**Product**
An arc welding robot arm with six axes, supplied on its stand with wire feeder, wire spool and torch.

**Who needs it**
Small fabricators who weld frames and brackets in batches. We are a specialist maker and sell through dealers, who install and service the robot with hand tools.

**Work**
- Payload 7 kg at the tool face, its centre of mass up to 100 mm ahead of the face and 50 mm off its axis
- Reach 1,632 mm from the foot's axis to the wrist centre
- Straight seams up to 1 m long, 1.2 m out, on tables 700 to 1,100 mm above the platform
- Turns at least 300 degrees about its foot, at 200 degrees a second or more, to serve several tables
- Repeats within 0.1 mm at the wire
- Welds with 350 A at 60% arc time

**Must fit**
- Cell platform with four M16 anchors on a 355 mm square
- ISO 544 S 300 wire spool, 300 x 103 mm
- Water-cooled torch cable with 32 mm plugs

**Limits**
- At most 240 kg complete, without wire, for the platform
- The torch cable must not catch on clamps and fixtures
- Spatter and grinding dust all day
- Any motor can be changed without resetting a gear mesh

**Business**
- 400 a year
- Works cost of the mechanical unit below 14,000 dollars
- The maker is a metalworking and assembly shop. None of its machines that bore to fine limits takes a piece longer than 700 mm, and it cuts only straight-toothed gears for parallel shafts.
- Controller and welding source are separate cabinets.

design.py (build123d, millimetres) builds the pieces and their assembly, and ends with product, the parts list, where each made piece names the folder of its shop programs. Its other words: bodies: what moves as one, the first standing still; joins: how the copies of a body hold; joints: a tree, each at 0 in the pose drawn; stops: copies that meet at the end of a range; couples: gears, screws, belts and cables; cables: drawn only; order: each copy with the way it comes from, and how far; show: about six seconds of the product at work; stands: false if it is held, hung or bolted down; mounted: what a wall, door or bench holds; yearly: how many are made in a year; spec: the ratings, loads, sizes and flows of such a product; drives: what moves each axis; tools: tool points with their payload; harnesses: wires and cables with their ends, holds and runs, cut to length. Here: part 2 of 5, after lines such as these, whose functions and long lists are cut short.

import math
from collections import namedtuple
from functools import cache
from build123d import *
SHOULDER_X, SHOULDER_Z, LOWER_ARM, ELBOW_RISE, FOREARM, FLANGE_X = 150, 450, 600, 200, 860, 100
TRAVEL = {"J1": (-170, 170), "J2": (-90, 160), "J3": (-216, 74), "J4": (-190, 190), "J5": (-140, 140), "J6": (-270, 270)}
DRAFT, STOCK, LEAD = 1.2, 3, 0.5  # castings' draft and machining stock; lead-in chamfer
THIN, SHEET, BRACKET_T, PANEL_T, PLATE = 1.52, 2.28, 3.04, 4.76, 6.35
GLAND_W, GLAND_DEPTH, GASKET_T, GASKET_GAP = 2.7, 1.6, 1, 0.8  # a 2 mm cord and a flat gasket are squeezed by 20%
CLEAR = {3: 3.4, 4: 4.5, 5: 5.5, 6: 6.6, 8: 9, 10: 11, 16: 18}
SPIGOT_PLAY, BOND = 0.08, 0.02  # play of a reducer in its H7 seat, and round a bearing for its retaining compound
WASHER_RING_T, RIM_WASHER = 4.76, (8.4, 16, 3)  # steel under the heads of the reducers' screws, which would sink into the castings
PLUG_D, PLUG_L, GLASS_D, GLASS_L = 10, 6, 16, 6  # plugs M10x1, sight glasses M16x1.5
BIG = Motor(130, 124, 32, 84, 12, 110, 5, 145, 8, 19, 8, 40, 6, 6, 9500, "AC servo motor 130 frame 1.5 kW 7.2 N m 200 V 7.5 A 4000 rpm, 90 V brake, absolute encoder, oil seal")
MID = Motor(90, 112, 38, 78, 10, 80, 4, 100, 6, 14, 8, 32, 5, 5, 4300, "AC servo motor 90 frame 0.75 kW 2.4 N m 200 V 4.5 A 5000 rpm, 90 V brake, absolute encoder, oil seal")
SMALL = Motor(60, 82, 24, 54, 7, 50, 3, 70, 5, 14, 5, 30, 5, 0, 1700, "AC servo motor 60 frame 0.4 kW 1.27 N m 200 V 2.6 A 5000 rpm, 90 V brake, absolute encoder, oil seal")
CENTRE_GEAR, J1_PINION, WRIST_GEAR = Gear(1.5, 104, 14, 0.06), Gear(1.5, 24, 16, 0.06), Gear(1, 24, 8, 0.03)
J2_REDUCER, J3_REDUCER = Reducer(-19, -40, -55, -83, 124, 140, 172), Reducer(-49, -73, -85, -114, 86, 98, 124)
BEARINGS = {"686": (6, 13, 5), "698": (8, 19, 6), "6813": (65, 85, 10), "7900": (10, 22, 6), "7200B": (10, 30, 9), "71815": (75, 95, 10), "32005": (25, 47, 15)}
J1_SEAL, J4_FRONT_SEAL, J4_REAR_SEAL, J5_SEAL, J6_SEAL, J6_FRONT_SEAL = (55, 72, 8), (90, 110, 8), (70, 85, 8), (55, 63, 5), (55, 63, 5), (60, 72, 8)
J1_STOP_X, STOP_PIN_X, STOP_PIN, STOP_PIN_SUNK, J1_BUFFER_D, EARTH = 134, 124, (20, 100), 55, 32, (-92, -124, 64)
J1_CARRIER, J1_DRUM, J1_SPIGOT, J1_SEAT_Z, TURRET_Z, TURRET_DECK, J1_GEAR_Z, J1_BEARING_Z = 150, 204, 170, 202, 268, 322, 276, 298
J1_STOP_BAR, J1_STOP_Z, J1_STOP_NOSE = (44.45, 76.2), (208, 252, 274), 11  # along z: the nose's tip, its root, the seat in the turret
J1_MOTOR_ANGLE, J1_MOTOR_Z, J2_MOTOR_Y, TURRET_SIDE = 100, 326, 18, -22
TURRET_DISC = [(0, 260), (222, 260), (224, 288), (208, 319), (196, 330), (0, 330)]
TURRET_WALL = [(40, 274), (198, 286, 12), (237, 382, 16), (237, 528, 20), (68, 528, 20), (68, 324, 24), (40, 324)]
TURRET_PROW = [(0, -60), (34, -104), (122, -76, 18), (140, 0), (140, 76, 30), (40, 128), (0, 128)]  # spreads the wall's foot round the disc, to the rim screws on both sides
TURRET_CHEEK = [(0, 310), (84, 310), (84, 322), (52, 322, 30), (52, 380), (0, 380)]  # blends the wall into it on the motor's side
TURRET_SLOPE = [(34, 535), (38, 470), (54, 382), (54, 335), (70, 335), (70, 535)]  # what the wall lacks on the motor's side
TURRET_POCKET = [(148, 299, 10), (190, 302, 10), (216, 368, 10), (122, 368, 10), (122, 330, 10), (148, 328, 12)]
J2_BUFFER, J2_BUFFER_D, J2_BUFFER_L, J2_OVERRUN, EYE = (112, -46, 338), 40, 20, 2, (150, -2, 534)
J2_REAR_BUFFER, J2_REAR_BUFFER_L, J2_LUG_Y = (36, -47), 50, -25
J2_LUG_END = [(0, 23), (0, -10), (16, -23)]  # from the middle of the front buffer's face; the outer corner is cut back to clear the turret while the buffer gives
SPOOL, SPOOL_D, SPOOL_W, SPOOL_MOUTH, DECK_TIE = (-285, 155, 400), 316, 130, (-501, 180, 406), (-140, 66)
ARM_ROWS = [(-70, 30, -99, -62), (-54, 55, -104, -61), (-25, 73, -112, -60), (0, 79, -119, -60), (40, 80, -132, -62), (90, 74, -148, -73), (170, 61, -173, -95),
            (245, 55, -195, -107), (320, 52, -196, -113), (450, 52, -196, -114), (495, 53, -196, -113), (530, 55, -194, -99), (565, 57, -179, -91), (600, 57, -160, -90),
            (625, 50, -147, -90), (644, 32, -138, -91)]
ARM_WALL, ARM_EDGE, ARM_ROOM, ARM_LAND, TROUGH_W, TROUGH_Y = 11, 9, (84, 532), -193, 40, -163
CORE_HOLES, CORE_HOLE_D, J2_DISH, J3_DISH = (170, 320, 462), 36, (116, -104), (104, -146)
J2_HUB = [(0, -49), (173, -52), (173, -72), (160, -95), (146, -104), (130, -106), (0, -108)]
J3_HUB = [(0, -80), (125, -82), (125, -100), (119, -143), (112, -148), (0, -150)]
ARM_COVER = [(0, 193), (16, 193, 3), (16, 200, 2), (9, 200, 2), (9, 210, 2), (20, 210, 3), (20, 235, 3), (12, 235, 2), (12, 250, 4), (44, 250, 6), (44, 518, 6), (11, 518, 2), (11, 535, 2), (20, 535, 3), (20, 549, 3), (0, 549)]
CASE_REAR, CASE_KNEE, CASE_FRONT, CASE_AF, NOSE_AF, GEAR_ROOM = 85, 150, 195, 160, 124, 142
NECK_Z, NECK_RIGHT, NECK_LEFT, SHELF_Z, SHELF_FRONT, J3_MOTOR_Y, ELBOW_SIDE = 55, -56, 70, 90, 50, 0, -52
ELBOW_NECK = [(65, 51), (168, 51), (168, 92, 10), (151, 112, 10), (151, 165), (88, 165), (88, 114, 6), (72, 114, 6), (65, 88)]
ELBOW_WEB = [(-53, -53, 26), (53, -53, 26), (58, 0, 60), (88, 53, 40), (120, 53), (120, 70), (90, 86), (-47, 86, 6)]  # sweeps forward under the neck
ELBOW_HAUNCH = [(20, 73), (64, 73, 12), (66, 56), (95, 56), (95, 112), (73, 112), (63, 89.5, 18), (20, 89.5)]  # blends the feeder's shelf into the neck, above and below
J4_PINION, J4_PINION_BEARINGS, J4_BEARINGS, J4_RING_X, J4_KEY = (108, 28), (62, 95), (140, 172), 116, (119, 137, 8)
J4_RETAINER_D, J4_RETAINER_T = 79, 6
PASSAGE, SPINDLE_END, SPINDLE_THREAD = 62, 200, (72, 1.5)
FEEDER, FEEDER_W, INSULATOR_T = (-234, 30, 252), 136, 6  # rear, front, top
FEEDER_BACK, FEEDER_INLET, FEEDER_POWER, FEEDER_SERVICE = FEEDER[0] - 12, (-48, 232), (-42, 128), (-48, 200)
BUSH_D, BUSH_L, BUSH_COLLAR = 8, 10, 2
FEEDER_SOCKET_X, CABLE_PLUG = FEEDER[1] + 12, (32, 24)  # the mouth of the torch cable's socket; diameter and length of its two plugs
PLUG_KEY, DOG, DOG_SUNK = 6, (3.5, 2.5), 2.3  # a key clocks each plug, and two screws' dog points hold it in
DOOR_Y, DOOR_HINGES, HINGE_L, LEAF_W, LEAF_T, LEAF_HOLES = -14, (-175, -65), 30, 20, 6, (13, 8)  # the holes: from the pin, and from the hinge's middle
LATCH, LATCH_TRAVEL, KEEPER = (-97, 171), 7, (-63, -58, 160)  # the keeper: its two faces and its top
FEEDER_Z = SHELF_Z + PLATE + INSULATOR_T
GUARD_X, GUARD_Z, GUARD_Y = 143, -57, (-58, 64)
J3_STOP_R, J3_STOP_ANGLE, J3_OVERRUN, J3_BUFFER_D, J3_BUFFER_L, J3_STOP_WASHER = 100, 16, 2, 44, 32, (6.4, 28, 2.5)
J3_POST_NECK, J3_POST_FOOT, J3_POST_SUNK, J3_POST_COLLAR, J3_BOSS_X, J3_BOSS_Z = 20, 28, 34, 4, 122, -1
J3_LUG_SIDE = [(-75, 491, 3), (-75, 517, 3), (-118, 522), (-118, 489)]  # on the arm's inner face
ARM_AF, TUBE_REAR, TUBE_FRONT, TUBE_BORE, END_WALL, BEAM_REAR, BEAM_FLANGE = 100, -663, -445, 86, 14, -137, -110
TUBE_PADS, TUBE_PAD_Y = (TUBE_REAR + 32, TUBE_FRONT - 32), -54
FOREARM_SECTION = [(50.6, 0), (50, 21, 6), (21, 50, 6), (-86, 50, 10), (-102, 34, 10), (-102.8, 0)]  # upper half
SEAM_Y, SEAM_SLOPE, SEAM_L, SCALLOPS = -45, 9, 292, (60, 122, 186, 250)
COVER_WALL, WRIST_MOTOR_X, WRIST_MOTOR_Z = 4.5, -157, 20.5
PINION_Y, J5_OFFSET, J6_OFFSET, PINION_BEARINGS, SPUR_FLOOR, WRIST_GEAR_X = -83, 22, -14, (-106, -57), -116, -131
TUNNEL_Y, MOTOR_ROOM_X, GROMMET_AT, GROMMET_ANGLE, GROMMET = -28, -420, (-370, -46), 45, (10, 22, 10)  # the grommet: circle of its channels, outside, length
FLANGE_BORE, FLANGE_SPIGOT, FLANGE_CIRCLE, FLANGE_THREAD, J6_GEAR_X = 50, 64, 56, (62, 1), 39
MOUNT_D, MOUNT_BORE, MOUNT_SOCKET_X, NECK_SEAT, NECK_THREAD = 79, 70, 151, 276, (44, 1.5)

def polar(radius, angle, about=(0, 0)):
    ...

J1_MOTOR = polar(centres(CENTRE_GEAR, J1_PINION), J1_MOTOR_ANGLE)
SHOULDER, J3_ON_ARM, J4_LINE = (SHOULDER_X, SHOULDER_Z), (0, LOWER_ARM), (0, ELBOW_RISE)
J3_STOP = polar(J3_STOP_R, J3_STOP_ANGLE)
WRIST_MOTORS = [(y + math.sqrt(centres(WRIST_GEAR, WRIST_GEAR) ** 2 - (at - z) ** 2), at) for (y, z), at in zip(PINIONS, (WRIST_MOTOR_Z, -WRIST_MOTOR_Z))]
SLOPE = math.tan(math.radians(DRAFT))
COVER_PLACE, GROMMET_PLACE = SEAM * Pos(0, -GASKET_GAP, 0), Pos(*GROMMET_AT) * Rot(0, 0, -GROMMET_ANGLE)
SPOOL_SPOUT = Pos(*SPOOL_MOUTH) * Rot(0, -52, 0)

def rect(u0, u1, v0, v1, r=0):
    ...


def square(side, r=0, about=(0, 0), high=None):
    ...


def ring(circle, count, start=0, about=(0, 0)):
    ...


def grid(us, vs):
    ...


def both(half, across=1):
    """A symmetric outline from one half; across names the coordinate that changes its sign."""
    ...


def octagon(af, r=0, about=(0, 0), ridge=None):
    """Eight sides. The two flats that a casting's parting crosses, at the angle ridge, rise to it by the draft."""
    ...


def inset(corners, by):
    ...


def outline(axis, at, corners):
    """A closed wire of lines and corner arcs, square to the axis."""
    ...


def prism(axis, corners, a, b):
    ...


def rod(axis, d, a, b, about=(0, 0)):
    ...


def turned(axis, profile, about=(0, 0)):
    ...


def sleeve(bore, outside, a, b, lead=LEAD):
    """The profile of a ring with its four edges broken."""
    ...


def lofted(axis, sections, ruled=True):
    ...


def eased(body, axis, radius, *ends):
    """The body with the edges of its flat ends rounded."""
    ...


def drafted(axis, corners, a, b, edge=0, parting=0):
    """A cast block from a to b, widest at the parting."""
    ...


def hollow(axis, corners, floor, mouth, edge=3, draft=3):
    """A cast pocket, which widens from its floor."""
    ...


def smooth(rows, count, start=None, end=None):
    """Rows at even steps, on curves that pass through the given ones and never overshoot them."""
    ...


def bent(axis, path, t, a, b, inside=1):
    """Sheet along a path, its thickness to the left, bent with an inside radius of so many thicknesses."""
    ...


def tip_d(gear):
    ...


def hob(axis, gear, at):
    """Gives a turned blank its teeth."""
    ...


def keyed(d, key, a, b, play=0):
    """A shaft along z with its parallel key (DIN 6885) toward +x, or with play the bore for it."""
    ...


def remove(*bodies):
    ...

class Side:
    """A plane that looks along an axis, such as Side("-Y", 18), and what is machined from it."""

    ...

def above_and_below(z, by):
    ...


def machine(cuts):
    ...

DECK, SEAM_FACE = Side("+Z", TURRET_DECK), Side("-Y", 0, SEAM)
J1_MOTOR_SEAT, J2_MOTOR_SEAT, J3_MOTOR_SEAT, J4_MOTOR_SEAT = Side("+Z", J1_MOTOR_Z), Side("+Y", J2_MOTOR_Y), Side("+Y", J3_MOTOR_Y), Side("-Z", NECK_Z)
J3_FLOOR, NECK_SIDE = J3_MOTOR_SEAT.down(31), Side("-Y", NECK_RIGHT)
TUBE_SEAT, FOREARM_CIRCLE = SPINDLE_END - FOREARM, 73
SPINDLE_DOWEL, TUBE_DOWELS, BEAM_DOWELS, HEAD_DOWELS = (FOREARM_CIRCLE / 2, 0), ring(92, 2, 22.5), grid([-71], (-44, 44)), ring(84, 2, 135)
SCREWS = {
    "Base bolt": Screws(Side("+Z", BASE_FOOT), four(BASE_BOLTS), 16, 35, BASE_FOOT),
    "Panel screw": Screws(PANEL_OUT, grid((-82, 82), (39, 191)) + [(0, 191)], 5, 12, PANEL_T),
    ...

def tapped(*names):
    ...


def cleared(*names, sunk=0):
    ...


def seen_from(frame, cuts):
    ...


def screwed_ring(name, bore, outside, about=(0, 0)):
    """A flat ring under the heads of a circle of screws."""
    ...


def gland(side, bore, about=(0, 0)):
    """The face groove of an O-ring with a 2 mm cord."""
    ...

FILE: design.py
def make_j1_reducer_carrier():
    with BuildPart() as carrier:
        add(turned("Z", [(58, J1_SEAT_Z), (J1_CARRIER - 1, J1_SEAT_Z), (J1_CARRIER - SPIGOT_PLAY, J1_SEAT_Z + LEAD), (J1_CARRIER - SPIGOT_PLAY, TURRET_Z - 2),
                         (71.2, TURRET_Z - 2), (71.2, 214), (58, 214)]))
        remove(gland(Side("-Z", J1_SEAT_Z), J1_CARRIER - 15))
        machine(cleared("J1 carrier screw", sunk=12) + Side("-Z", J1_SEAT_Z).bore(14, TURRET_Z - J1_SEAT_Z, *ring(94, 4)))  # the grease passes down along the crankshafts
    return carrier.part


def make_j1_reducer_case():
    with BuildPart() as case:
        add(turned("Z", [(J1_CARRIER + 0.2, 207), (176, 207), (176, 212), (J1_DRUM - 3, 212), (J1_DRUM, 213.5), (J1_DRUM, TURRET_Z), (J1_SPIGOT - SPIGOT_PLAY, TURRET_Z),
                         (J1_SPIGOT - SPIGOT_PLAY, TURRET_Z + 3), (J1_SPIGOT - 2, TURRET_Z + 4), (J1_CARRIER + 0.2, TURRET_Z + 4)]))
        remove(gland(Side("+Z", TURRET_Z), 173))
        machine(tapped("J1 rim screw"))
    return case.part


def make_j1_reducer_input():
    with BuildPart() as shaft:
        add(turned("Z", [(58, 214.2), (71, 214.2), (71, TURRET_Z - 1.8), (92, TURRET_Z - 1.8), (92, J1_GEAR_Z), (68, J1_GEAR_Z), (68, J1_BEARING_Z), (65, J1_BEARING_Z), (65, J1_BEARING_Z + 9),
                         (64, J1_BEARING_Z + 10), (58, J1_BEARING_Z + 10)]))
        machine(tapped("Centre gear screw"))
    return shaft.part


CENTRE_GEAR_BORE = 68.02
CENTRE_GEAR_BLANK = sleeve(CENTRE_GEAR_BORE, tip_d(CENTRE_GEAR), 0, CENTRE_GEAR.width)
CENTRE_GEAR_PLACE = Pos(0, 0, J1_GEAR_Z) * Rot(0, 0, J1_MOTOR_ANGLE)
CENTRE_GEAR_CUTS = seen_from(CENTRE_GEAR_PLACE, cleared("Centre gear screw"))


def make_centre_gear():
    with BuildPart() as gear:
        add(turned("Z", CENTRE_GEAR_BLANK))
        machine(CENTRE_GEAR_CUTS)
        hob("Z", CENTRE_GEAR, 0)
    return gear.part


J1_PINION_L = J1_MOTOR_Z - BIG.shoulder - J1_GEAR_Z
J1_PINION_BLANK = [(25, 0), (tip_d(J1_PINION) - 1, 0), (tip_d(J1_PINION), LEAD), (tip_d(J1_PINION), J1_PINION.width), (31, J1_PINION.width), (31, J1_PINION_L - LEAD), (30, J1_PINION_L),
                   (BIG.shaft + 1, J1_PINION_L), (BIG.shaft, J1_PINION_L - LEAD), (BIG.shaft, 9.5), (25, 9.5)]


def make_j1_pinion():
    with BuildPart() as pinion:
        add(turned("Z", J1_PINION_BLANK))
        remove(keyed(BIG.shaft, BIG.key, 9.5, J1_PINION_L, 0.2))
        hob("Z", J1_PINION, 0)
    return pinion.part


@cache
def turret_body():
    with BuildPart() as body:
        add(drafted("Y", TURRET_WALL, TURRET_SIDE + 1, 53, 7))
        remove(prism("X", TURRET_SLOPE, 0, 300))
        slab = drafted("Y", rect(-170, 170, TURRET_Z - 5, TURRET_DECK + 4), -130, 130)
        add(turned("Z", TURRET_DISC) & slab)
        add(lofted("Z", [(z, inset(TURRET_PROW, by)) for z, by in ((258, 1), (296, 0), (332, 8))]) & slab)
        add(prism("X", TURRET_CHEEK, 60, 140) & drafted("Y", rect(77, 116, 300, 390), 0, 90))
        add(drafted("Y", rect(-110, 110, TURRET_Z - 5, J1_MOTOR_Z + 5.5), 0, 180) & prism("Z", [(J1_MOTOR[0] - 73, 0), (J1_MOTOR[0] + 68.5, 0), (J1_MOTOR[0] + 65.2, 162, 18), (J1_MOTOR[0] - 67, 162, 18)], 250, 340))
        add(drafted("Y", rect(-153, -90, TURRET_Z + 4, TURRET_DECK + 3, 5), -33, 33, 3))  # ear for the spool
        add(drafted("Y", rect(-161, -88, TURRET_Z - 4, TURRET_Z + 30, 5), -48, 48, 3))  # holds the J1 stop block
        add(drafted("Y", [(79, 310), (J2_BUFFER[0] + 4, 310), (J2_BUFFER[0] + 4, 360, 9), (86, 360, 9)], -67, 0, 8))  # the buffer's boss, rounded where the arm passes
        add(turned("Y", [(0, 0), (146, 0), (142, TURRET_SIDE - STOCK), (0, TURRET_SIDE - STOCK)], SHOULDER))
        add(drafted("Y", square(44, 5, (EYE[0], EYE[2] - 6), 18), -19, 16, 3))
        add(drafted("Y", square(14, 3, (236, SHOULDER_Z), 28), -20, 2, 1.5))  # pad of the zero mark
        remove(hollow("Y", square(BIG.side + 6, 12, SHOULDER), J2_MOTOR_Y + STOCK, 60, 2, 2), hollow("Y", TURRET_POCKET, 2, 60))
    return body.part


@cache
def turret_room():
    return turned("Z", [(0, TURRET_Z - 8), (J1_SPIGOT - 6, TURRET_Z - 8), (J1_SPIGOT - 8, J1_BEARING_Z - 4), (60, J1_BEARING_Z - 4), (60, TURRET_DECK + 12), (0, TURRET_DECK + 12)])


J1_RIM_LAND, J2_FLOOR = SCREWS["J1 rim screw"].side.down(RIM_WASHER[2]), SCREWS["J2 carrier screw"].side.down(WASHER_RING_T)
TURRET_PORTS, TURRET_TOP, J2_OUTLET = [(-30, -62), (0, -68)], Side("+Z", 526), (112, 7)

TURRET_CUTS = [
    *Side("-Z", TURRET_Z).face(rect(-230, 190, -190, 240)), *Side("-Z", TURRET_Z).seat(J1_SPIGOT, J1_BEARING_Z - 1 - TURRET_Z),
    *Side("-Z", J1_BEARING_Z - 1).seat(BEARINGS["6813"][1] + BOND, 11), *Side("-Z", J1_BEARING_Z + 10).seat(J1_SEAL[1], 10), *Side("-Z", J1_BEARING_Z + 20).bore(64, 15),
    *Side("-Z", TURRET_Z).pocket(square(80, 7, (-J1_STOP_X - 10, 0), J1_STOP_BAR[1] + 0.2), J1_STOP_Z[2] - TURRET_Z), *tapped("J1 stop screw"),
    *J1_MOTOR_SEAT.face(rect(-170, 52, -50, 240)), *DECK.face(rect(-230, 44, -180, 25.5, 31.5)), *DECK.face(rect(-230, -90, -20, 160)),
    *J1_MOTOR_SEAT.seat(BIG.spigot, BIG.pilot + 1, J1_MOTOR), *J1_MOTOR_SEAT.down(BIG.pilot + 1).bore(44, J1_MOTOR_Z - J1_GEAR_Z - 4, J1_MOTOR),
    *Side("-Z", TURRET_Z).drill(CLEAR[8], 66, *SCREWS["J1 rim screw"].spots), *J1_RIM_LAND.spot(RIM_WASHER[1] + 0.5, 22, *SCREWS["J1 rim screw"].spots),
    *tapped("J1 motor screw", "Turret tie screw", "Spool bracket screw"), *DECK.port(27, *TURRET_PORTS),
    *Side("+Z", EYE[2]).face(square(130, 0, EYE[:2]), 4), *Side("+Z", EYE[2]).tap(10, 20, EYE[:2], drilled=22.5),
    *TURRET_TOP.spot(16, 4, J2_OUTLET), *TURRET_TOP.port(42, J2_OUTLET),  # grease leaves here after passing the J2 reducer
    *Side("-Y", TURRET_SIDE).face(rect(20, 300, 372, 600), 4), *Side("-Y", TURRET_SIDE).seat(J2_REDUCER.carrier, 3, SHOULDER),
    *J2_MOTOR_SEAT.down(-6).pocket(square(BIG.side + 3, 11, SHOULDER), 6), *J2_MOTOR_SEAT.seat(BIG.spigot, J2_MOTOR_Y - J2_FLOOR.at, SHOULDER), *J2_FLOOR.bore(40, 26, SHOULDER),
    *J2_FLOOR.drill(CLEAR[10], 17, *SCREWS["J2 carrier screw"].spots), *tapped("J2 motor screw"),
    *Side("+X", J2_BUFFER[0]).spot(45, 26, J2_BUFFER[1:]), *Side("+X", J2_BUFFER[0]).tap(10, 15, J2_BUFFER[1:]),
    *DECK.spot(J2_BUFFER_D + 2, 5, J2_REAR_BUFFER), *DECK.tap(10, 15, J2_REAR_BUFFER),
]


def make_turret():
    with BuildPart() as turret:
        add(turret_body())
        remove(turret_room())
        machine(TURRET_CUTS)
    return turret.part


J1_STOP = (square(J1_STOP_BAR[0], 0, (-J1_STOP_X, 0), J1_STOP_BAR[1]), J1_STOP_Z[0], J1_STOP_Z[2] + 1)
J1_STOP_SEAT, J1_STOP_HOLES = Side("+Z", J1_STOP_Z[2]).face(square(300, 0, (-J1_STOP_X, 0)), 1), cleared("J1 stop screw", sunk=9)
J1_STOP_SHOULDERS = [cut for side in (-1, 1) for cut in Side("-Z", J1_STOP_Z[1]).face(rect(-260, 0, *sorted((side * J1_STOP_NOSE / 2, side * 120))), J1_STOP_Z[1] - J1_STOP_Z[0])]


def make_j1_stop_block():  # its nose bears the drive's peak torque; in a crash at speed it bends at 21 kN, before screws, pin or boss break, and is renewed
    with BuildPart() as block:
        add(prism("Z", *J1_STOP))
        machine(J1_STOP_SEAT + J1_STOP_SHOULDERS + J1_STOP_HOLES)
    return block.part


def make_turret_tie_bracket():
    with BuildPart() as bracket:
        add(bent("Y", [(-96, 358), (-66, 358), (-66, TURRET_DECK), (-42, TURRET_DECK)], BRACKET_T, -14, 14))
        add(prism("Z", rect(-96, -78, -24, 24, 3), 358, 358 + BRACKET_T))
        machine(cleared("Turret tie screw") + tapped("Turret clamp screw"))
    return bracket.part


def make_spool_bracket():  # holds the case outside the way of the J3 motor, which passes it when the arm leans back
    x, y, z = SPOOL
    with BuildPart() as bracket:
        add(bent("X", [(-32, TURRET_DECK), (y, TURRET_DECK), (y, z + 58)], PLATE, x - 55, -100, inside=2))
        add(prism("Z", [(-106, -32, 6), (-106, 34, 10), (x + 38, y - 36, 20), (x + 38, y + 10), (x - 38, y + 10), (x - 38, y - 80, 20), (-156, -32, 20)], 300, 500), mode=Mode.INTERSECT)
        add(prism("Z", square(14, 3, DECK_TIE, 40), TURRET_DECK, TURRET_DECK + PLATE))  # tongue for a cable tie
        machine(cleared("Spool bracket screw", "Spool case screw"))
    return bracket.part


SPOOL_WEDGE = [(-160, -15), (160, -140), (160, 95), (-160, 70)]  # raised on the lid, narrowing toward the spout


def make_spool_case():  # for an ISO 544 S 300 spool, 300 x 103, with room for play and wall all round
    near, far = SPOOL[1], SPOOL[1] + SPOOL_W
    with BuildPart() as case:
        add(turned("Y", [(0, near), (90, near), (100, near + 3), (SPOOL_D - 16, near + 3), (SPOOL_D - 6, near + 5), (SPOOL_D - 2, near + 10), (SPOOL_D, near + 58), (SPOOL_D + 8, near + 58), (SPOOL_D + 8, near + 66),
                         (SPOOL_D, near + 66), (SPOOL_D - 2, far - 11), (SPOOL_D - 6, far - 6), (SPOOL_D - 16, far - 4), (110, far - 4), (100, far), (0, far)], SPOOL[::2]))
        add(turned("Z", [(0, 0), (18, 0), (20, -24), (32, -28), (40, -130), (0, -130)]).moved(SPOOL_SPOUT))
        hub = Pos(SPOOL[0], 0, SPOOL[2])
        add(hub * (prism("Y", SPOOL_WEDGE, far - 12, far + 2) & rod("Y", SPOOL_D - 8, far - 12, far + 2)))
        add([hub * rod("Y", 36, far, far + 10), *[hub * Rot(0, 120 * k, 0) * prism("Y", rect(0, 50, -8, 8, 6), far, far + 8) for k in range(3)]])  # the spindle's wing nut
        machine(tapped("Spool case screw"))
    return case.part


# ================================================================ J2 and J3 reducers, about their own axis
J2_CARRIER_CUTS = seen_from(Pos(SHOULDER_X, 0, SHOULDER_Z), tapped("J2 carrier screw"))
J3_RIM_CUTS = seen_from(Pos(0, 0, LOWER_ARM), cleared("J3 rim screw"))


def make_reducer_carrier(size, motor, cuts):
    with BuildPart() as carrier:
        add(turned("Y", sleeve(motor.shaft + 12, size.carrier - SPIGOT_PLAY, size.end + 3, size.face)))
        remove(gland(Side("+Y", size.face), size.carrier - 12))
        machine(cuts)
    return carrier.part


def make_reducer_case(size, motor, gear_end, cuts):
    with BuildPart() as case:
        add(turned("Y", sleeve(size.carrier + 0.2, size.case - SPIGOT_PLAY, size.end, size.face - 6)))
        add(turned("Y", sleeve(size.case - 4, size.rim, size.rim_out, size.rim_in)))
        add([rod("Y", size.case - 4, size.end, size.end + 2), rod("Y", motor.shaft + 10, size.end, gear_end - 1)])  # the plate over the first gear stage
        remove(*[rod("Y", 14, size.end, gear_end, spot) for spot in [(0, 0), *ring(size.carrier / 2, 6)]])  # oil ways
        remove(gland(Side("-Y", size.rim_out), size.case + 2))
        machine(cuts)
    return case.part


def make_j2_washer_ring():
    return screwed_ring("J2 carrier screw", 70, BIG.spigot - 0.6, SHOULDER)


def make_j3_washer_ring():
    return screwed_ring("J3 carrier screw", 43, MID.spigot - 0.6)


def make_reducer_input(motor, length):  # its teeth are inside the unit
    with BuildPart() as gear:
        add(turned("Z", sleeve(CLEAR[motor.end_screw], motor.shaft + 11, motor.shoulder, length, 0.3)))
        remove(keyed(motor.shaft, motor.key, motor.shoulder, motor.reach + 0.5, 0.2))
    return gear.part


# ================================================================ lower arm
def arm_section(half, outer, inner, edge):
    return both([(0, outer - half * SLOPE * 1.3), (half, outer, edge), (half, inner, edge), (0, inner + half * SLOPE * 1.3)], 0)


def at_stop(angle, *spots):
    """Places of the turret, as the arm sees them from that angle of J2."""
    return [polar(math.dist(s, SHOULDER), math.degrees(math.atan2(s[1] - SHOULDER_Z, s[0] - SHOULDER_X)) + angle) for s in spots]


# The lug's two ends lie flat on the two buffers, just past the ends of J2's travel.
J2_LUG = [*at_stop(TRAVEL["J2"][1] + J2_OVERRUN, *[(J2_BUFFER[0] + J2_BUFFER_L + x, J2_BUFFER[2] + z) for x, z in J2_LUG_END]), (0, 142),
          *at_stop(TRAVEL["J2"][0] - J2_OVERRUN, *[(J2_REAR_BUFFER[0] + x, TURRET_DECK + J2_REAR_BUFFER_L) for x in (-23, 23)]), (-45, 76), (0, 74)]


def j3_lug_end(angle, side):
    """The flat that the J3 bush meets at that angle of J3, from its inner to its outer corner."""
    post = J3_STOP_ANGLE - angle
    return [polar(J3_BUFFER_D / 2, post + 90 * side, polar(J3_STOP_R + along, post, J3_ON_ARM)) for along in (-J3_BUFFER_D / 2, J3_BUFFER_D / 2)]


J3_STOP_AT = (TRAVEL["J3"][0] - J3_OVERRUN, TRAVEL["J3"][1] + J3_OVERRUN)
J3_LUG = j3_lug_end(J3_STOP_AT[0], 1) + j3_lug_end(J3_STOP_AT[1], -1)[::-1]


@cache
def lower_arm_body():
    with BuildPart() as body:
        add(lofted("Z", [(z, arm_section(*sizes, ARM_EDGE)) for z, *sizes in smooth(ARM_ROWS, 25)], ruled=False))
        add(turned("Y", J2_HUB))
        add(turned("Y", J3_HUB, J3_ON_ARM))
        add(prism("Y", J2_LUG, -120, 0) & drafted("X", [(J2_LUG_Y, 60), (J2_LUG_Y, 150), (-66, 150), (-92, 108), (-92, 60)], -90, 90))
        add(prism("Y", J3_LUG, -120, 0) & drafted("X", J3_LUG_SIDE, -60, 60))
        add(drafted("X", rect(-82, -57, 30, 58, 4), 0, 92) & rod("Y", 186, -90, -50))  # pad beside the turret's
    return body.part


@cache
def lower_arm_room():
    with BuildPart() as room:
        add(lofted("Z", [(z, rect(ARM_WALL - half, half - ARM_WALL, outer + ARM_WALL, inner - ARM_WALL, 5)) for z, half, outer, inner in smooth(ARM_ROWS, 12, *ARM_ROOM)], ruled=False))
        remove(prism("Z", square(TROUGH_W + 16, 10, (0, TROUGH_Y - 20)), 122, 560))
        add([rod("Y", CORE_HOLE_D, -135, -84, (0, z)) for z in CORE_HOLES])
        add(prism("Z", rect(-26, 26, -130, -108, 6), 30, ARM_ROOM[0] + 10))
        add(rod("Y", J2_DISH[0], J2_DISH[1], -160))
        add(rod("Y", J3_DISH[0], J3_DISH[1], -205, J3_ON_ARM))
        add(prism("Z", rect(-TROUGH_W / 2, TROUGH_W / 2, -204, TROUGH_Y, 6), 132, 570))
    return room.part


J2_RIM_SEAT, J3_RIM_SEAT = Side("+Y", J2_REDUCER.rim_out), Side("+Y", J3_REDUCER.rim_out)
J2_PORT_FACE, J3_PORT_FACE, J2_PORTS = Side("-Y", J2_DISH[1] + 2), Side("-Y", J3_DISH[1] + 2), [(40, -4), (-34, 20)]
ARM_DOWELS = [(-33, 284), (33, 484)]  # with the cover's land they locate the arm while both seats are cut
# The rim screws carry the load and a face ring seals; the link's true length is measured at mastering.
ARM_SEAT_OVER = 0.1  # both seats are held to +-0.1, for a play of 0.08 to 0.28: no machine that fine-bores takes the arm's length
LOWER_ARM_CUTS = [
    *J2_RIM_SEAT.spot(J2_REDUCER.rim + 6, 31), *J2_RIM_SEAT.seat(J2_REDUCER.case + ARM_SEAT_OVER, 29), *J2_RIM_SEAT.down(29).bore(110, 4),
    *J3_RIM_SEAT.face(square(270, 0, J3_ON_ARM, 154), 6), *J3_RIM_SEAT.seat(J3_REDUCER.case + ARM_SEAT_OVER, 30, J3_ON_ARM), *tapped("J2 rim screw", "J3 rim screw"),
    *Side("-Y", ARM_LAND).face(rect(-130, 130, 160, 620), 6), *SCREWS["Arm cover screw"].tapped(11), *Side("-Y", ARM_LAND).ream(8, 10, *ARM_DOWELS),
    *Side("-Y", TROUGH_Y).drill(CLEAR[6], 14, *grid([0], CORE_HOLES)),  # for the fixture's screws, which go in through the core holes
    *J2_PORT_FACE.spot(20, 3, *J2_PORTS), *J2_PORT_FACE.port(22, *J2_PORTS), *J3_PORT_FACE.spot(20, 3, J3_ON_ARM), *J3_PORT_FACE.port(20, J3_ON_ARM),
]


@cache
def lower_arm_pockets():
    return [turned("Y", [(0, -45), (J2_REDUCER.case - 6, -45), (J2_REDUCER.case - 8, -81), (0, -81)]),
            turned("Y", [(0, -76), (J3_REDUCER.case - 6, -76), (J3_REDUCER.case - 10, -126), (J3_REDUCER.case - 20, -131), (0, -131)], J3_ON_ARM)]


def make_lower_arm():
    with BuildPart() as arm:
        add(lower_arm_body())
        remove(lower_arm_room(), *lower_arm_pockets())
        machine(LOWER_ARM_CUTS)
    return arm.part


def make_arm_cover():
    with BuildPart() as cover:
        extrude(Face(outline("Y", ARM_LAND, both(ARM_COVER, 0))), BRACKET_T, (0, -1, 0))
        machine(cleared("Arm cover screw") + tapped("Arm clamp screw"))
    return cover.part


# ================================================================ elbow
ELBOW_GLASS, ELBOW_FILL, ELBOW_DRAIN, CASE_PAD_Z = (122, ELBOW_RISE + 12), (122, 0), (J4_PINION[0], 86), ELBOW_RISE + CASE_AF / 2 + 4


@cache
def elbow_casing_body():
    with BuildPart() as body:
        add(lofted("X", [(x, octagon(af, 8, J4_LINE, 90)) for x, af in ((CASE_REAR - 6, CASE_AF), (CASE_KNEE, CASE_AF), (CASE_FRONT + 6, NOSE_AF - 4))]))
        add(drafted("Y", rect(CASE_REAR - 4, CASE_FRONT + 4, 100, 300), -90, 90), mode=Mode.INTERSECT)
        add(drafted("Y", ELBOW_NECK, NECK_RIGHT - 2, NECK_LEFT, 4))
        add(drafted("Y", ELBOW_WEB, ELBOW_SIDE + 1, J3_MOTOR_Y + STOCK, 2))
        add(drafted("Y", rect(-48, SHELF_FRONT, SHELF_Z - 18, SHELF_Z + STOCK, 4), ELBOW_SIDE - 2, 42, 2))  # carries the feeder
        add(drafted("Y", ELBOW_HAUNCH, ELBOW_SIDE - 2, 42))
        add(drafted("Y", [(56, J3_BOSS_Z), (J3_BOSS_X, J3_BOSS_Z, 25), (J3_BOSS_X, 60), (70, 60)], NECK_RIGHT - 2, 0))  # carries the J3 stop
        add(turned("Y", [(0, 0), (100, 0), (97, ELBOW_SIDE - STOCK), (0, ELBOW_SIDE - STOCK)]))
        add(drafted("Y", rect(CASE_REAR + 2, 117, ELBOW_RISE - 33, ELBOW_RISE + 33, 5), -CASE_AF / 2 - 4, 0, 2))  # equipment pads
        add(drafted("Y", rect(CASE_REAR + 2, CASE_KNEE - 3, ELBOW_RISE + 60, CASE_PAD_Z, 3), -28, 28, 2))
        add(drafted("Y", square(36, 17, ELBOW_GLASS), 0, CASE_AF / 2 + 3))
        remove(hollow("Y", rect(99, 152, 80, 100, 8), -4, -62))  # behind the elbow plate
    return body.part


@cache
def elbow_casing_rooms():
    gears = turned("X", [(0, CASE_REAR - 8), (GEAR_ROOM - 6, CASE_REAR - 8), (GEAR_ROOM - 8, 131), (83, 131), (83, CASE_FRONT + 8), (0, CASE_FRONT + 8)], J4_LINE)
    return [gears + rod("Z", 25, NECK_Z - 8, 160, J4_PINION) + rod("Z", 35, NECK_Z - 8, 106, J4_PINION), turned("Y", [(0, 6), (74, 6), (74, -28), (26, -28), (26, -58), (0, -58)])]


CASE_BACK, CASE_NOSE, CASE_TOP, CASE_LEFT = Side("-X", CASE_REAR), Side("+X", CASE_FRONT), Side("+Z", ELBOW_RISE + CASE_AF / 2 - 1), Side("+Y", CASE_AF / 2 + 1)
NECK_LAND, ELBOW_UNDER, J3_INLET = Side("+Y", NECK_LEFT - 2), Side("-Z", -51), (0, -16)
J4_PINION_BEARING = BEARINGS["32005"]
J4_PINION_MOUTH, J4_PINION_TOP = J4_MOTOR_SEAT.down(J4_RETAINER_T + GLAND_DEPTH), J4_PINION_BEARINGS[1] + J4_PINION_BEARING[2]
J4_BEARING = BEARINGS["71815"]
J4_SHOULDER = J4_BEARINGS[1] + J4_BEARING[2]
ELBOW_CASING_CUTS = [
    *CASE_NOSE.face(square(270, 0, J4_LINE)), *CASE_NOSE.seat(J4_FRONT_SEAL[1], 9, J4_LINE), *CASE_NOSE.down(9).bore(91, 6, J4_LINE), *CASE_NOSE.tap(4, 7, *ring(122, 8, 22.5, J4_LINE)),
    *CASE_BACK.face(rect(-160, 160, 116, 350), 6), *CASE_BACK.bore(GEAR_ROOM + 2 * GLAND_W, GLAND_DEPTH, J4_LINE), *CASE_BACK.down(GLAND_DEPTH).seat(GEAR_ROOM, 49 - GLAND_DEPTH, J4_LINE, lead=0.3),
    *CASE_BACK.down(49).bore(122, J4_BEARINGS[0] - CASE_REAR - 49, J4_LINE), *tapped("J4 cover screw", "J4 bearing screw"),
    *Side("-X", J4_BEARINGS[0]).seat(J4_BEARING[1] + BOND, J4_SHOULDER - J4_BEARINGS[0], J4_LINE),  # one bore for both bearings
    *Side("-Y", ELBOW_SIDE).face(rect(-130, 56, -130, 58), 4), *Side("-Y", ELBOW_SIDE).seat(J3_REDUCER.carrier, 3),
    *NECK_SIDE.face(rect(0, 240, -20, 137), 3), *NECK_SIDE.seat(J3_POST_FOOT, J3_POST_SUNK, J3_STOP),
    *tapped("Elbow plate screw"), *Side("-Y", -CASE_AF / 2 - 4).tap(6, 7, *grid([97], [ELBOW_RISE + 16 * (k - 1.5) for k in range(4)])),
    *J3_MOTOR_SEAT.face(rect(-130, 66, -130, 66, 31.5), 4), *J3_MOTOR_SEAT.seat(MID.spigot, J3_MOTOR_Y - J3_FLOOR.at), *J3_FLOOR.bore(32, 25),
    *J3_FLOOR.drill(CLEAR[8], 18.5, *SCREWS["J3 carrier screw"].spots), *tapped("J3 motor screw"),
    *CASE_LEFT.spot(40, 3, ELBOW_GLASS), *CASE_LEFT.tap(GLASS_D, 9, ELBOW_GLASS, pitch=1.5, drilled=16),
    *NECK_LAND.spot(20, 3, ELBOW_DRAIN), *NECK_LAND.port(26, ELBOW_DRAIN), *ELBOW_UNDER.spot(16, 4, J3_INLET), *ELBOW_UNDER.port(15.5, J3_INLET),
    *J4_MOTOR_SEAT.face(rect(124, 250, -140, 150), 5), *J4_MOTOR_SEAT.spot(92, NECK_Z - J3_BOSS_Z + 1, J4_PINION), *J4_MOTOR_SEAT.seat(J4_RETAINER_D, J4_RETAINER_T, J4_PINION, lead=0.8),
    *J4_MOTOR_SEAT.down(J4_RETAINER_T).bore(J4_PINION_BEARING[1] + 2 * GLAND_W, GLAND_DEPTH, J4_PINION),
    *J4_PINION_MOUTH.seat(J4_PINION_BEARING[1] + BOND, J4_PINION_TOP - J4_PINION_MOUTH.at, J4_PINION, lead=0.3), *Side("-Z", J4_PINION_TOP).bore(34, 38, J4_PINION),
    *tapped("J4 retainer screw", "J4 motor screw", "Guard screw"),
    *Side("+Z", SHELF_Z).face(rect(-130, SHELF_FRONT + 1, -130, 120), 4), *tapped("Feeder plate screw"), *CASE_TOP.spot(22, 6, ELBOW_FILL), *CASE_TOP.port(14, ELBOW_FILL),
    *Side("+Z", CASE_PAD_Z).tap(6, 7, *grid([97], (-19, 19))), *Side("-Y", ELBOW_SIDE - 2).tap(6, 8, *grid((-38, 22), [SHELF_Z - 9])),
]


def make_elbow_casing():
    with BuildPart() as casing:
        add(elbow_casing_body())
        remove(*elbow_casing_rooms())
        machine(ELBOW_CASING_CUTS)
    return casing.part


J3_POST_PLACE, J3_POST_END = NECK_SIDE.place(J3_STOP), J3_POST_COLLAR + J3_BUFFER_L
J3_POST = [(0, -J3_POST_SUNK), (J3_POST_FOOT - 2, -J3_POST_SUNK), (J3_POST_FOOT - 2 * BOND, 1 - J3_POST_SUNK), (J3_POST_FOOT - 2 * BOND, J3_POST_COLLAR - LEAD), (J3_POST_FOOT - 1, J3_POST_COLLAR),
           (J3_POST_NECK + 2, J3_POST_COLLAR), (J3_POST_NECK, J3_POST_COLLAR + 1), (J3_POST_NECK, J3_POST_END - LEAD), (J3_POST_NECK - 1, J3_POST_END), (0, J3_POST_END)]
J3_POST_CUTS = seen_from(J3_POST_PLACE, tapped("J3 stop screw"))


def make_j3_stop_post():  # its neck bears the drive's peak torque; in a crash at speed it bends before boss or lug break, and is warmed, drawn and renewed
    with BuildPart() as post:
        add(turned("Z", J3_POST))
        machine(J3_POST_CUTS)
    return post.part


J4_COVER, J4_COVER_PILOT = (octagon(CASE_AF, 8, J4_LINE), CASE_REAR - 8, CASE_REAR), (GEAR_ROOM - 0.1, 5)
J4_COVER_CUTS = [*Side("+X", CASE_REAR + J4_COVER_PILOT[1]).seat(J4_REAR_SEAL[1], J4_COVER_PILOT[1] + 6, J4_LINE), *Side("-X", J4_COVER[1]).bore(74, 3, J4_LINE), *cleared("J4 cover screw", sunk=4)]


def make_j4_cover():
    with BuildPart() as cover:
        add(prism("X", *J4_COVER))
        add(rod("X", J4_COVER_PILOT[0], CASE_REAR, CASE_REAR + J4_COVER_PILOT[1], J4_LINE))
        machine(J4_COVER_CUTS)
    return cover.part


SPINDLE = [(PASSAGE + 3, 78), (68, 78), (70, 80), (70, 101), (72, 102), (72, 113), (69.6, 113), (69.6, 117), (74, 117), (75, 117.5), (75, J4_BEARINGS[1] + 10), (81, J4_BEARINGS[1] + 10), (81, 184),
           (88, 184), (90, 186), (90, SPINDLE_END - LEAD), (89, SPINDLE_END), (PASSAGE + 1, SPINDLE_END), (PASSAGE, SPINDLE_END - LEAD), (PASSAGE, 80)]
KEY_OUTLINE = rect(*J4_KEY[:2], -J4_KEY[2] / 2, J4_KEY[2] / 2, 3.9)
SPINDLE_CUTS = seen_from(Pos(-FOREARM, 0, 0), tapped("Tube screw")) + Side("+Z", 37.5).pocket(KEY_OUTLINE, 3) + Side("+X", SPINDLE_END).ream(3.98, 6, SPINDLE_DOWEL)


def make_j4_spindle():
    with BuildPart() as spindle:
        add(turned("X", SPINDLE))
        machine(SPINDLE_CUTS)
    return spindle.part


def make_j4_key():  # DIN 6885, low form
    with BuildPart() as key:
        add(prism("Z", KEY_OUTLINE, 34.5, 39.5))
    return key.part


J4_NUT, J6_NUT = sleeve(SPINDLE_THREAD[0], 86, 0, 12, 0.3), sleeve(FLANGE_THREAD[0], 69, 0, 6, 0.3)
J4_NUT_CUTS, J6_NUT_CUTS = Side("+Z", 12).drill(3.5, 5, *ring(79, 4)), Side("+Z", 6).drill(1.6, 2.5, *ring(65.5, 4))  # for a pin spanner


def make_j4_nut():
    with BuildPart() as nut:
        add(turned("Z", J4_NUT))
        machine(J4_NUT_CUTS)
    return nut.part


def make_j6_nut():
    with BuildPart() as nut:
        add(turned("Z", J6_NUT))
        machine(J6_NUT_CUTS)
    return nut.part


def make_j4_ring_gear():  # hypoid teeth
    with BuildPart() as gear:
        add(turned("Z", [(0, 0), (88, 0), (88, 5), (98, 5), (98, 0), (135, 0.5), (135, 14), (87, 14), (87, 21), (81, 22), (81, 24), (0, 24)]))
        remove(keyed(75, J4_KEY[2], 0, 24, -0.9))
    return gear.part


def make_j4_pinion():  # the motor's keyed shaft slides into it, and comes out with the motor
    low, high, top = (z - NECK_Z for z in (*J4_PINION_BEARINGS, J4_PINION_TOP))
    collar = low + J4_PINION_BEARING[2]
    with BuildPart() as pinion:
        add(turned("Z", [(0, low), (24, low), (25, low + LEAD), (25, collar), (31, collar), (31, high), (25, high), (25, top + 2), (16, top + 12), (16, 82), (14, 103), (0, 103)]))
        remove(keyed(SMALL.shaft + 0.04, SMALL.key, low, SMALL.reach + 1, 0.2), turned("Z", [(0, low), (SMALL.shaft + 2, low), (0, low + 8)]))
    return pinion.part


# The spacers are ground to the measured stack. They set the bearings' preload, and keep the force of nuts and screws off the balls.
SPINDLE_SPACER, SPINDLE_SLEEVE = (sleeve(*sizes, 0, J4_BEARINGS[1] - J4_BEARINGS[0] - J4_BEARING[2], 0.3) for sizes in ((75.1, 81), (89, 94.9)))
PINION_BEARING = BEARINGS["7200B"]
PINION_SPACER, PINION_SLEEVE = (sleeve(*sizes, 0, PINION_BEARINGS[1] - PINION_BEARINGS[0] - PINION_BEARING[2], 0.2) for sizes in ((10.1, 14.5), (24, 29.9)))
PINION_FLOOR = PINION_BEARINGS[1] + PINION_BEARING[2]


def make_spindle_spacer():
    with BuildPart() as spacer:
        add(turned("Z", SPINDLE_SPACER))
    return spacer.part


def make_pinion_spacer():
    with BuildPart() as spacer:
        add(turned("Z", PINION_SPACER))
    return spacer.part


def make_pinion_sleeve():
    with BuildPart() as spacer:
        add(turned("Z", PINION_SLEEVE))
    return spacer.part


def make_spindle_sleeve():
    with BuildPart() as spacer:
        add(turned("Z", SPINDLE_SLEEVE))
    return spacer.part


def make_j4_clamp_ring():  # holds both outer rings and their sleeve against the casing's shoulder
    return screwed_ring("J4 bearing screw", 89, 120, J4_LINE)


J4_NOSE_L, J4_RETAINER_PLACE = J4_PINION_BEARINGS[0] - NECK_Z, Pos(*J4_PINION, NECK_Z)

J4_RETAINER = [(SMALL.spigot + 1, 0), (J4_RETAINER_D - 0.6, 0), (J4_RETAINER_D - 0.02, 0.3), (J4_RETAINER_D - 0.02, J4_RETAINER_T - LEAD), (J4_RETAINER_D - 1, J4_RETAINER_T), (46.9, J4_RETAINER_T),
               (46.9, J4_NOSE_L), (40, J4_NOSE_L), (40, SMALL.pilot + 0.5), (SMALL.spigot + 0.02, SMALL.pilot + 0.5), (SMALL.spigot + 0.02, LEAD)]
J4_RETAINER_CUTS = seen_from(J4_RETAINER_PLACE, cleared("J4 retainer screw", sunk=3.3) + J4_MOTOR_SEAT.drill(CLEAR[5], J4_RETAINER_T + 0.5, *SCREWS["J4 motor screw"].spots))


def make_j4_retainer():  # its nose, ground to the measured stack, preloads the pinion's bearings and takes their thrust; the motor's spigot ends 0.5 clear
    with BuildPart() as retainer:
        add(turned("Z", J4_RETAINER))
        machine(J4_RETAINER_CUTS)
    return retainer.part


def make_motor_guard():
    with BuildPart() as guard:
        add(bent("Y", [(182, NECK_Z), (GUARD_X, NECK_Z), (GUARD_X, GUARD_Z), (40, GUARD_Z)], SHEET, GUARD_Y[0] + 8, GUARD_Y[1]))
        add(bent("Z", [(70, GUARD_Y[0]), (GUARD_X + SHEET, GUARD_Y[0]), (GUARD_X + SHEET, 0)], SHEET, GUARD_Z + 6, 22))
        remove(prism("Y", rect(0, J3_BOSS_X + 2, J3_BOSS_Z - 2, 60, 20), GUARD_Y[0], GUARD_Y[0] + SHEET))  # clears the J3 stop's boss
        add(prism("Z", [(170, 60), (182, 60), (182, 86, 6), (146, 86, 3), (146, 75, 3), (170, 75, 3)], NECK_Z - SHEET, NECK_Z))  # tongue for a cable tie
        machine(cleared("Guard screw"))
    return guard.part


def make_elbow_plate():  # holds the end of the elbow's sleeve
    with BuildPart() as plate:
        add(bent("X", [(NECK_RIGHT, 26), (NECK_RIGHT, 116), (-101, 116)], SHEET, 70, 176))
        remove(prism("Y", rect(60, 140, 108, 130, 3), -120, -40), prism("Y", [(60, 20), (180, 20), (180, 48), (96, 30), (60, 60)], -120, -40))
        remove(rod("Y", J3_POST_FOOT + 3, -120, -40, J3_STOP))
        add(prism("Y", [(108, 100), (108, 135, 4), (74, 135, 3), (74, 120, 2), (80, 120, 2), (80, 125, 1.5), (96, 125, 3), (96, 100)], NECK_RIGHT - SHEET, NECK_RIGHT))  # hook for a cable tie
        machine(cleared("Elbow plate screw") + tapped("Elbow clamp screw"))
    return plate.part


BUSH_HOLES = Side("+Z", FEEDER_Z).bore(BUSH_D + 0.4, FEEDER_Z - SHELF_Z, *SCREWS["Feeder screw"].spots)


def make_feeder_bush():  # keeps the feeder's screws off the plate
    with BuildPart() as bush:
        add(turned("Z", [(6.2, 0), (14, 0), (14, -BUSH_COLLAR), (BUSH_D, -BUSH_COLLAR), (BUSH_D, -BUSH_COLLAR - BUSH_L), (6.2, -BUSH_COLLAR - BUSH_L)]))
    return bush.part


def make_feeder_plate():
    with BuildPart() as plate:
        extrude(Face(outline("Z", SHELF_Z, rect(FEEDER[0], SHELF_FRONT, -FEEDER_W / 2 - 2, FEEDER_W / 2 + 2, 8))), PLATE, (0, 0, 1))
        machine(cleared("Feeder plate screw") + BUSH_HOLES)
    return plate.part


def make_feeder_insulator():  # keeps the welding current out of the bearings
    with BuildPart() as plate:
        extrude(Face(outline("Z", FEEDER_Z, rect(*FEEDER[:2], -FEEDER_W / 2, FEEDER_W / 2, 8))), INSULATOR_T, (0, 0, -1))
        remove(*[rod("Z", 14, SHELF_Z, FEEDER_Z, s) for s in SCREWS["Feeder plate screw"].spots])
        machine(BUSH_HOLES)
    return plate.part


FEEDER_LATCH, FEEDER_LUGS, DOOR_SKIN = square(30, 2, LATCH, 46), [rect(-212, -196, -10, 8, 3), rect(-8, FEEDER[1], -10, 22, 4)], -FEEDER_W / 2 - 0.5 - THIN
FEEDER_CLAMP, FEEDER_OUTLET, FEEDER_SIDE = (FEEDER_SOCKET_X - 6, 0), (14, 208), Side("-Y", -FEEDER_W / 2)
FEEDER_CUTS = tapped("Feeder screw", "Hood screw", "Hinge screw") + [cut for side in above_and_below(ELBOW_RISE, 25) for cut in side.tap(5, 10, FEEDER_CLAMP)] + FEEDER_SIDE.port(12, FEEDER_OUTLET)
FEEDER_CUTS += Side("-X", FEEDER[0]).port(12, FEEDER_INLET)
FEEDER_SOCKET, MOUNT_SOCKET = Side("+X", FEEDER_SOCKET_X - CABLE_PLUG[1]).place(J4_LINE), Side("-X", MOUNT_SOCKET_X).place()


def plug_socket(place):
    return keyed(CABLE_PLUG[0] + 0.1, PLUG_KEY + 0.05, 0, CABLE_PLUG[1], 0.2).moved(place)


def make_wire_feeder():
    rear, front, top = FEEDER
    with BuildPart() as feeder:
        add(prism("X", rect(-FEEDER_W / 2, FEEDER_W / 2, FEEDER_Z, top, 9), rear, front))
        remove(prism("Y", rect(rear + 14, -24, 130, 270, 8), -80, DOOR_Y - 6))  # the bay of the feed rolls
        add([rod("Y", 30, DOOR_Y - 6, -54, spot) for spot in grid((-150, -60), (ELBOW_RISE - 15.6, ELBOW_RISE + 15.6))])
        add(prism("X", [(KEEPER[0], 128), (KEEPER[1], 128), KEEPER[1:], (KEEPER[0], KEEPER[2] - 5)], LATCH[0] - 15, LATCH[0] + 15))  # the latch's keeper, with its ramp
        add([eased(prism("Z", lug, top, top + 11), "Z", 2.5, top + 11) for lug in FEEDER_LUGS])
        add(rod("X", 50, front, FEEDER_SOCKET_X, J4_LINE))
        remove(plug_socket(FEEDER_SOCKET))
        add([rod("X", d, FEEDER_BACK, rear, spot) for d, spot in ((36, FEEDER_POWER), (26, FEEDER_SERVICE))])
        machine(FEEDER_CUTS)
    return feeder.part


def make_feeder_outlet():
    with BuildPart() as outlet:
        add([turned("Z", sleeve(12, 20, 0, 8, 1)), rod("Z", 15, 0, 2), rod("Z", PLUG_D, -PLUG_L, 0)])
    return outlet.part


def make_conduit_coupling():
    with BuildPart() as coupling:
        with BuildSketch():
            RegularPolygon(11, 6, major_radius=False)
        extrude(amount=6)
        add(turned("Z", [(0, -PLUG_L), (PLUG_D, -PLUG_L), (PLUG_D, 0), (18, 0), (18, 8), (23, 8), (24, 9), (24, 18), (20, 22), (0, 22)]))
        remove(rod("Z", 4, -PLUG_L, 22))
    return coupling.part


def feeder_skin(y0, y1):
    """The sheet over the feeder's top and sides, between two cuts."""
    rear, front, top = FEEDER
    inside = [(-FEEDER_W / 2 - 0.5, 0), (-FEEDER_W / 2 - 0.5, top, 9), (FEEDER_W / 2 + 0.5, top, 9), (FEEDER_W / 2 + 0.5, 0)]
    return (prism("X", inset(inside, -THIN), rear + 4, front - 4) - prism("X", inside, rear, front)) & prism("X", rect(y0, y1, FEEDER_Z + 3, top + 10), rear, front)


def make_feeder_hood():
    with BuildPart() as hood:
        add(feeder_skin(DOOR_Y + 0.5, FEEDER_W))
        remove(*[prism("Z", rect(a[0] - 1, b[0] + 1, DOOR_Y - 10, b[1] + 1, 4), FEEDER[2] - 5, FEEDER[2] + 5) for a, _, b, _ in FEEDER_LUGS])
        machine(cleared("Hood screw", "Hinge screw"))
    return hood.part


def make_feeder_door():
    with BuildPart() as door:
        add(feeder_skin(-FEEDER_W, DOOR_Y - 0.5))
        remove(prism("Y", rect(-10, 50, 80, 228, 8), -90, -60), prism("Y", inset(FEEDER_LATCH, 3), -90, -60))
        machine(cleared("Door screw"))
    return door.part


def leaf_cuts(side):
    spots = grid((-LEAF_HOLES[1], LEAF_HOLES[1]), [side * LEAF_HOLES[0]])
    return Side("-Z", -LEAF_T).tap(4, LEAF_T, *spots) if side < 0 else Side("+Z", 0).bore(8, LEAF_T - 3, *spots) + Side("+Z", 0).drill(CLEAR[4], LEAF_T, *spots)


def make_hinge_leaf(side):  # about its pin; the door's leaf lies toward -y, and comes to rest on the other
    half, gaps = HINGE_L / 2, [(-7.1, 7.1)] if side > 0 else [(-HINGE_L, -7), (7, HINGE_L)]
    with BuildPart() as leaf:
        add([prism("Z", [(-half, 0), (half, 0), (half, side * LEAF_W, 3), (-half, side * LEAF_W, 3)], -LEAF_T, 0), rod("X", 2 * LEAF_T - 0.4, -half, half)])
        remove(*[rod("X", 2 * LEAF_T + 0.4, *gap) for gap in gaps])
        add(rod("X", 4 if side > 0 else 4.1, -half, half), mode=Mode.ADD if side > 0 else Mode.SUBTRACT)
        machine(leaf_cuts(side))
    return leaf.part


def make_door_latch():
    x, z = LATCH
    with BuildPart() as latch:
        add(prism("Y", FEEDER_LATCH, DOOR_SKIN, DOOR_SKIN - 2.5))
        add(prism("Y", inset(FEEDER_LATCH, 3.2), DOOR_SKIN, DOOR_SKIN + THIN))
        add(lofted("Y", [(DOOR_SKIN + THIN, inset(FEEDER_LATCH, 2.3)), (DOOR_SKIN + THIN + 3, inset(FEEDER_LATCH, 3.4))]))  # barb
        remove(prism("Y", inset(FEEDER_LATCH, 4.4), DOOR_SKIN, DOOR_SKIN + THIN + 3), prism("Y", inset(FEEDER_LATCH, 6), DOOR_SKIN - 1, DOOR_SKIN - 3))
        add(prism("Y", inset(FEEDER_LATCH, 7), DOOR_SKIN, DOOR_SKIN + 5))  # guides the bolt and houses its spring
        remove(prism("Y", rect(x - 5.1, x + 5.1, z - 7, z + 5 + LATCH_TRAVEL), -80, -50))
    return latch.part


def make_latch_bolt():  # pushed up by its pad, it lets go of the keeper
    x, z = LATCH
    pad, back, hook, tip = DOOR_SKIN - 1.1, DOOR_SKIN + 5.1, KEEPER[1] + 0.1, KEEPER[2] - 5
    with BuildPart() as bolt:
        add(prism("X", [(pad, z - 14), (pad, z - 7), (back, z - 7), (back, z - 9), (hook, z - 9), (hook, tip), (hook + 1, tip), (hook + 4, tip + 4), (hook + 4, z + 8), (back, z + 8),
                        (back, z + 5), (pad, z + 5), (pad, z + 9), (pad - 3, z + 9), (pad - 3, z + 6), (pad - 1.4, z + 4), (pad - 1.4, z - 14)], x - 5, x + 5))
    return bolt.part


def make_cable_plug(pinned_at):  # current, wire, gas, water and air pass in it
    with BuildPart() as plug:
        add(turned("Z", sleeve(8, CABLE_PLUG[0], 0, CABLE_PLUG[1], 1)))
        add(keyed(CABLE_PLUG[0], PLUG_KEY, 2, 17) - rod("Z", 20, 0, 20))
        remove(*[rod("Y", DOG[0] + 0.1, side * (CABLE_PLUG[0] / 2 - DOG_SUNK), side * CABLE_PLUG[0], (0, pinned_at)) for side in (-1, 1)])
    return plug.part


# ================================================================ forearm
@cache
def forearm_tube_body():
    with BuildPart() as body:
        add(prism("X", octagon(ARM_AF, 6, ridge=0), TUBE_REAR - 6, TUBE_FRONT + 6))
        add(drafted("Z", rect(TUBE_REAR - 4, TUBE_FRONT + 4, -70, 70), -60, 60), mode=Mode.INTERSECT)
        add([drafted("Z", rect(x - 9, x + 9, TUBE_PAD_Y, -40, 3), -22, 22, 2) for x in TUBE_PADS])  # pads for cable clips
    return body.part


@cache
def forearm_tube_room():
    rear, front, bore = SCREWS["Tube screw"].side.at + 2, TUBE_FRONT - 18, PASSAGE - 2 * STOCK
    return turned("X", [(0, TUBE_REAR - 8), (bore, TUBE_REAR - 8), (bore, rear), (TUBE_BORE - 3, rear), (TUBE_BORE, rear + 3),
                        (TUBE_BORE, front - 4), (TUBE_BORE - 6, front), (bore, front), (bore, TUBE_FRONT + 8), (0, TUBE_FRONT + 8)])


TUBE_PAD_CUTS = Side("-Y", TUBE_PAD_Y).tap(5, 7, *grid(TUBE_PADS, (-13, 13)))
FOREARM_TUBE_CUTS = [
    *Side("-X", TUBE_REAR).face(square(240)), *Side("-X", TUBE_REAR).seat(90.04, TUBE_SEAT - TUBE_REAR), *Side("-X", TUBE_SEAT).bore(PASSAGE, SCREWS["Tube screw"].grip + 4),
    *SCREWS["Tube screw"].side.back_face(83, PASSAGE), *SCREWS["Tube screw"].clear_from_behind(), *Side("-X", TUBE_SEAT).ream(4.02, 7, SPINDLE_DOWEL),
    *Side("+X", TUBE_FRONT).face(square(240)), *Side("+X", TUBE_FRONT).bore(PASSAGE - 2, 20), *tapped("Forearm screw", "Guide screw"), *Side("+X", TUBE_FRONT).ream(3.98, 6, *TUBE_DOWELS),
    *Side("+X", TUBE_FRONT).drill(9, 24, *SCREWS["Tube screw"].spots),  # the rear screws and a driver of 200 mm pass here
]


def make_forearm_tube():
    with BuildPart() as tube:
        add(forearm_tube_body())
        remove(forearm_tube_room())
        machine(FOREARM_TUBE_CUTS + TUBE_PAD_CUTS)
    return tube.part


def seam_y(x):
    return SEAM_Y - (x - TUBE_FRONT) * math.tan(math.radians(SEAM_SLOPE))


@cache
def forearm_body():
    rear, front = TUBE_FRONT - 4, BEAM_REAR + 4
    with BuildPart() as body:
        add(prism("X", both(FOREARM_SECTION), rear - 5, front + 5))
        add(drafted("Z", [(rear, 60), (-238, 60), (-220, TUNNEL_Y + 2, 6), (front, -34), (front, -110), (-156, -110), (-160, seam_y(-160) - 3.5), (rear, seam_y(rear) - 3.5)], -55, 55), mode=Mode.INTERSECT)
    return body.part


@cache
def forearm_rooms():
    """The torch cable's tunnel and the motors' room; a wall parts them from end to end."""
    rear = TUBE_FRONT + END_WALL + 2
    tunnel = prism("X", both([(44.5, 18, 5), (19, 44, 5), (TUNNEL_Y, 44, 5)]), rear, -212) + rod("X", PASSAGE - 2 * STOCK - 2, TUBE_FRONT - 8, rear)
    with BuildPart() as room:
        add(prism("X", rect(-112, -36, -42, 42, 4), MOTOR_ROOM_X, WRIST_MOTOR_X - 7))
        add(prism("X", rect(-85, -36, -42, 42, 4), MOTOR_ROOM_X, WRIST_MOTOR_X + 2))
        remove(rod("X", GROMMET[1] + 10, -34, 0).moved(GROMMET_PLACE))  # boss for the grommet
        remove(*[rod("X", 48, WRIST_MOTOR_X - 2, WRIST_MOTOR_X + 5, s) for s in WRIST_MOTORS])
    return [tunnel, room.part]


GROMMET_FACE = Side("+X", 0, GROMMET_PLACE)
GROMMET_CUTS = GROMMET_FACE.drill(GROMMET[1], 36, (0, 0))
FOREARM_FRONT, FOREARM_PORT = Side("+X", BEAM_REAR), (-288, -58)
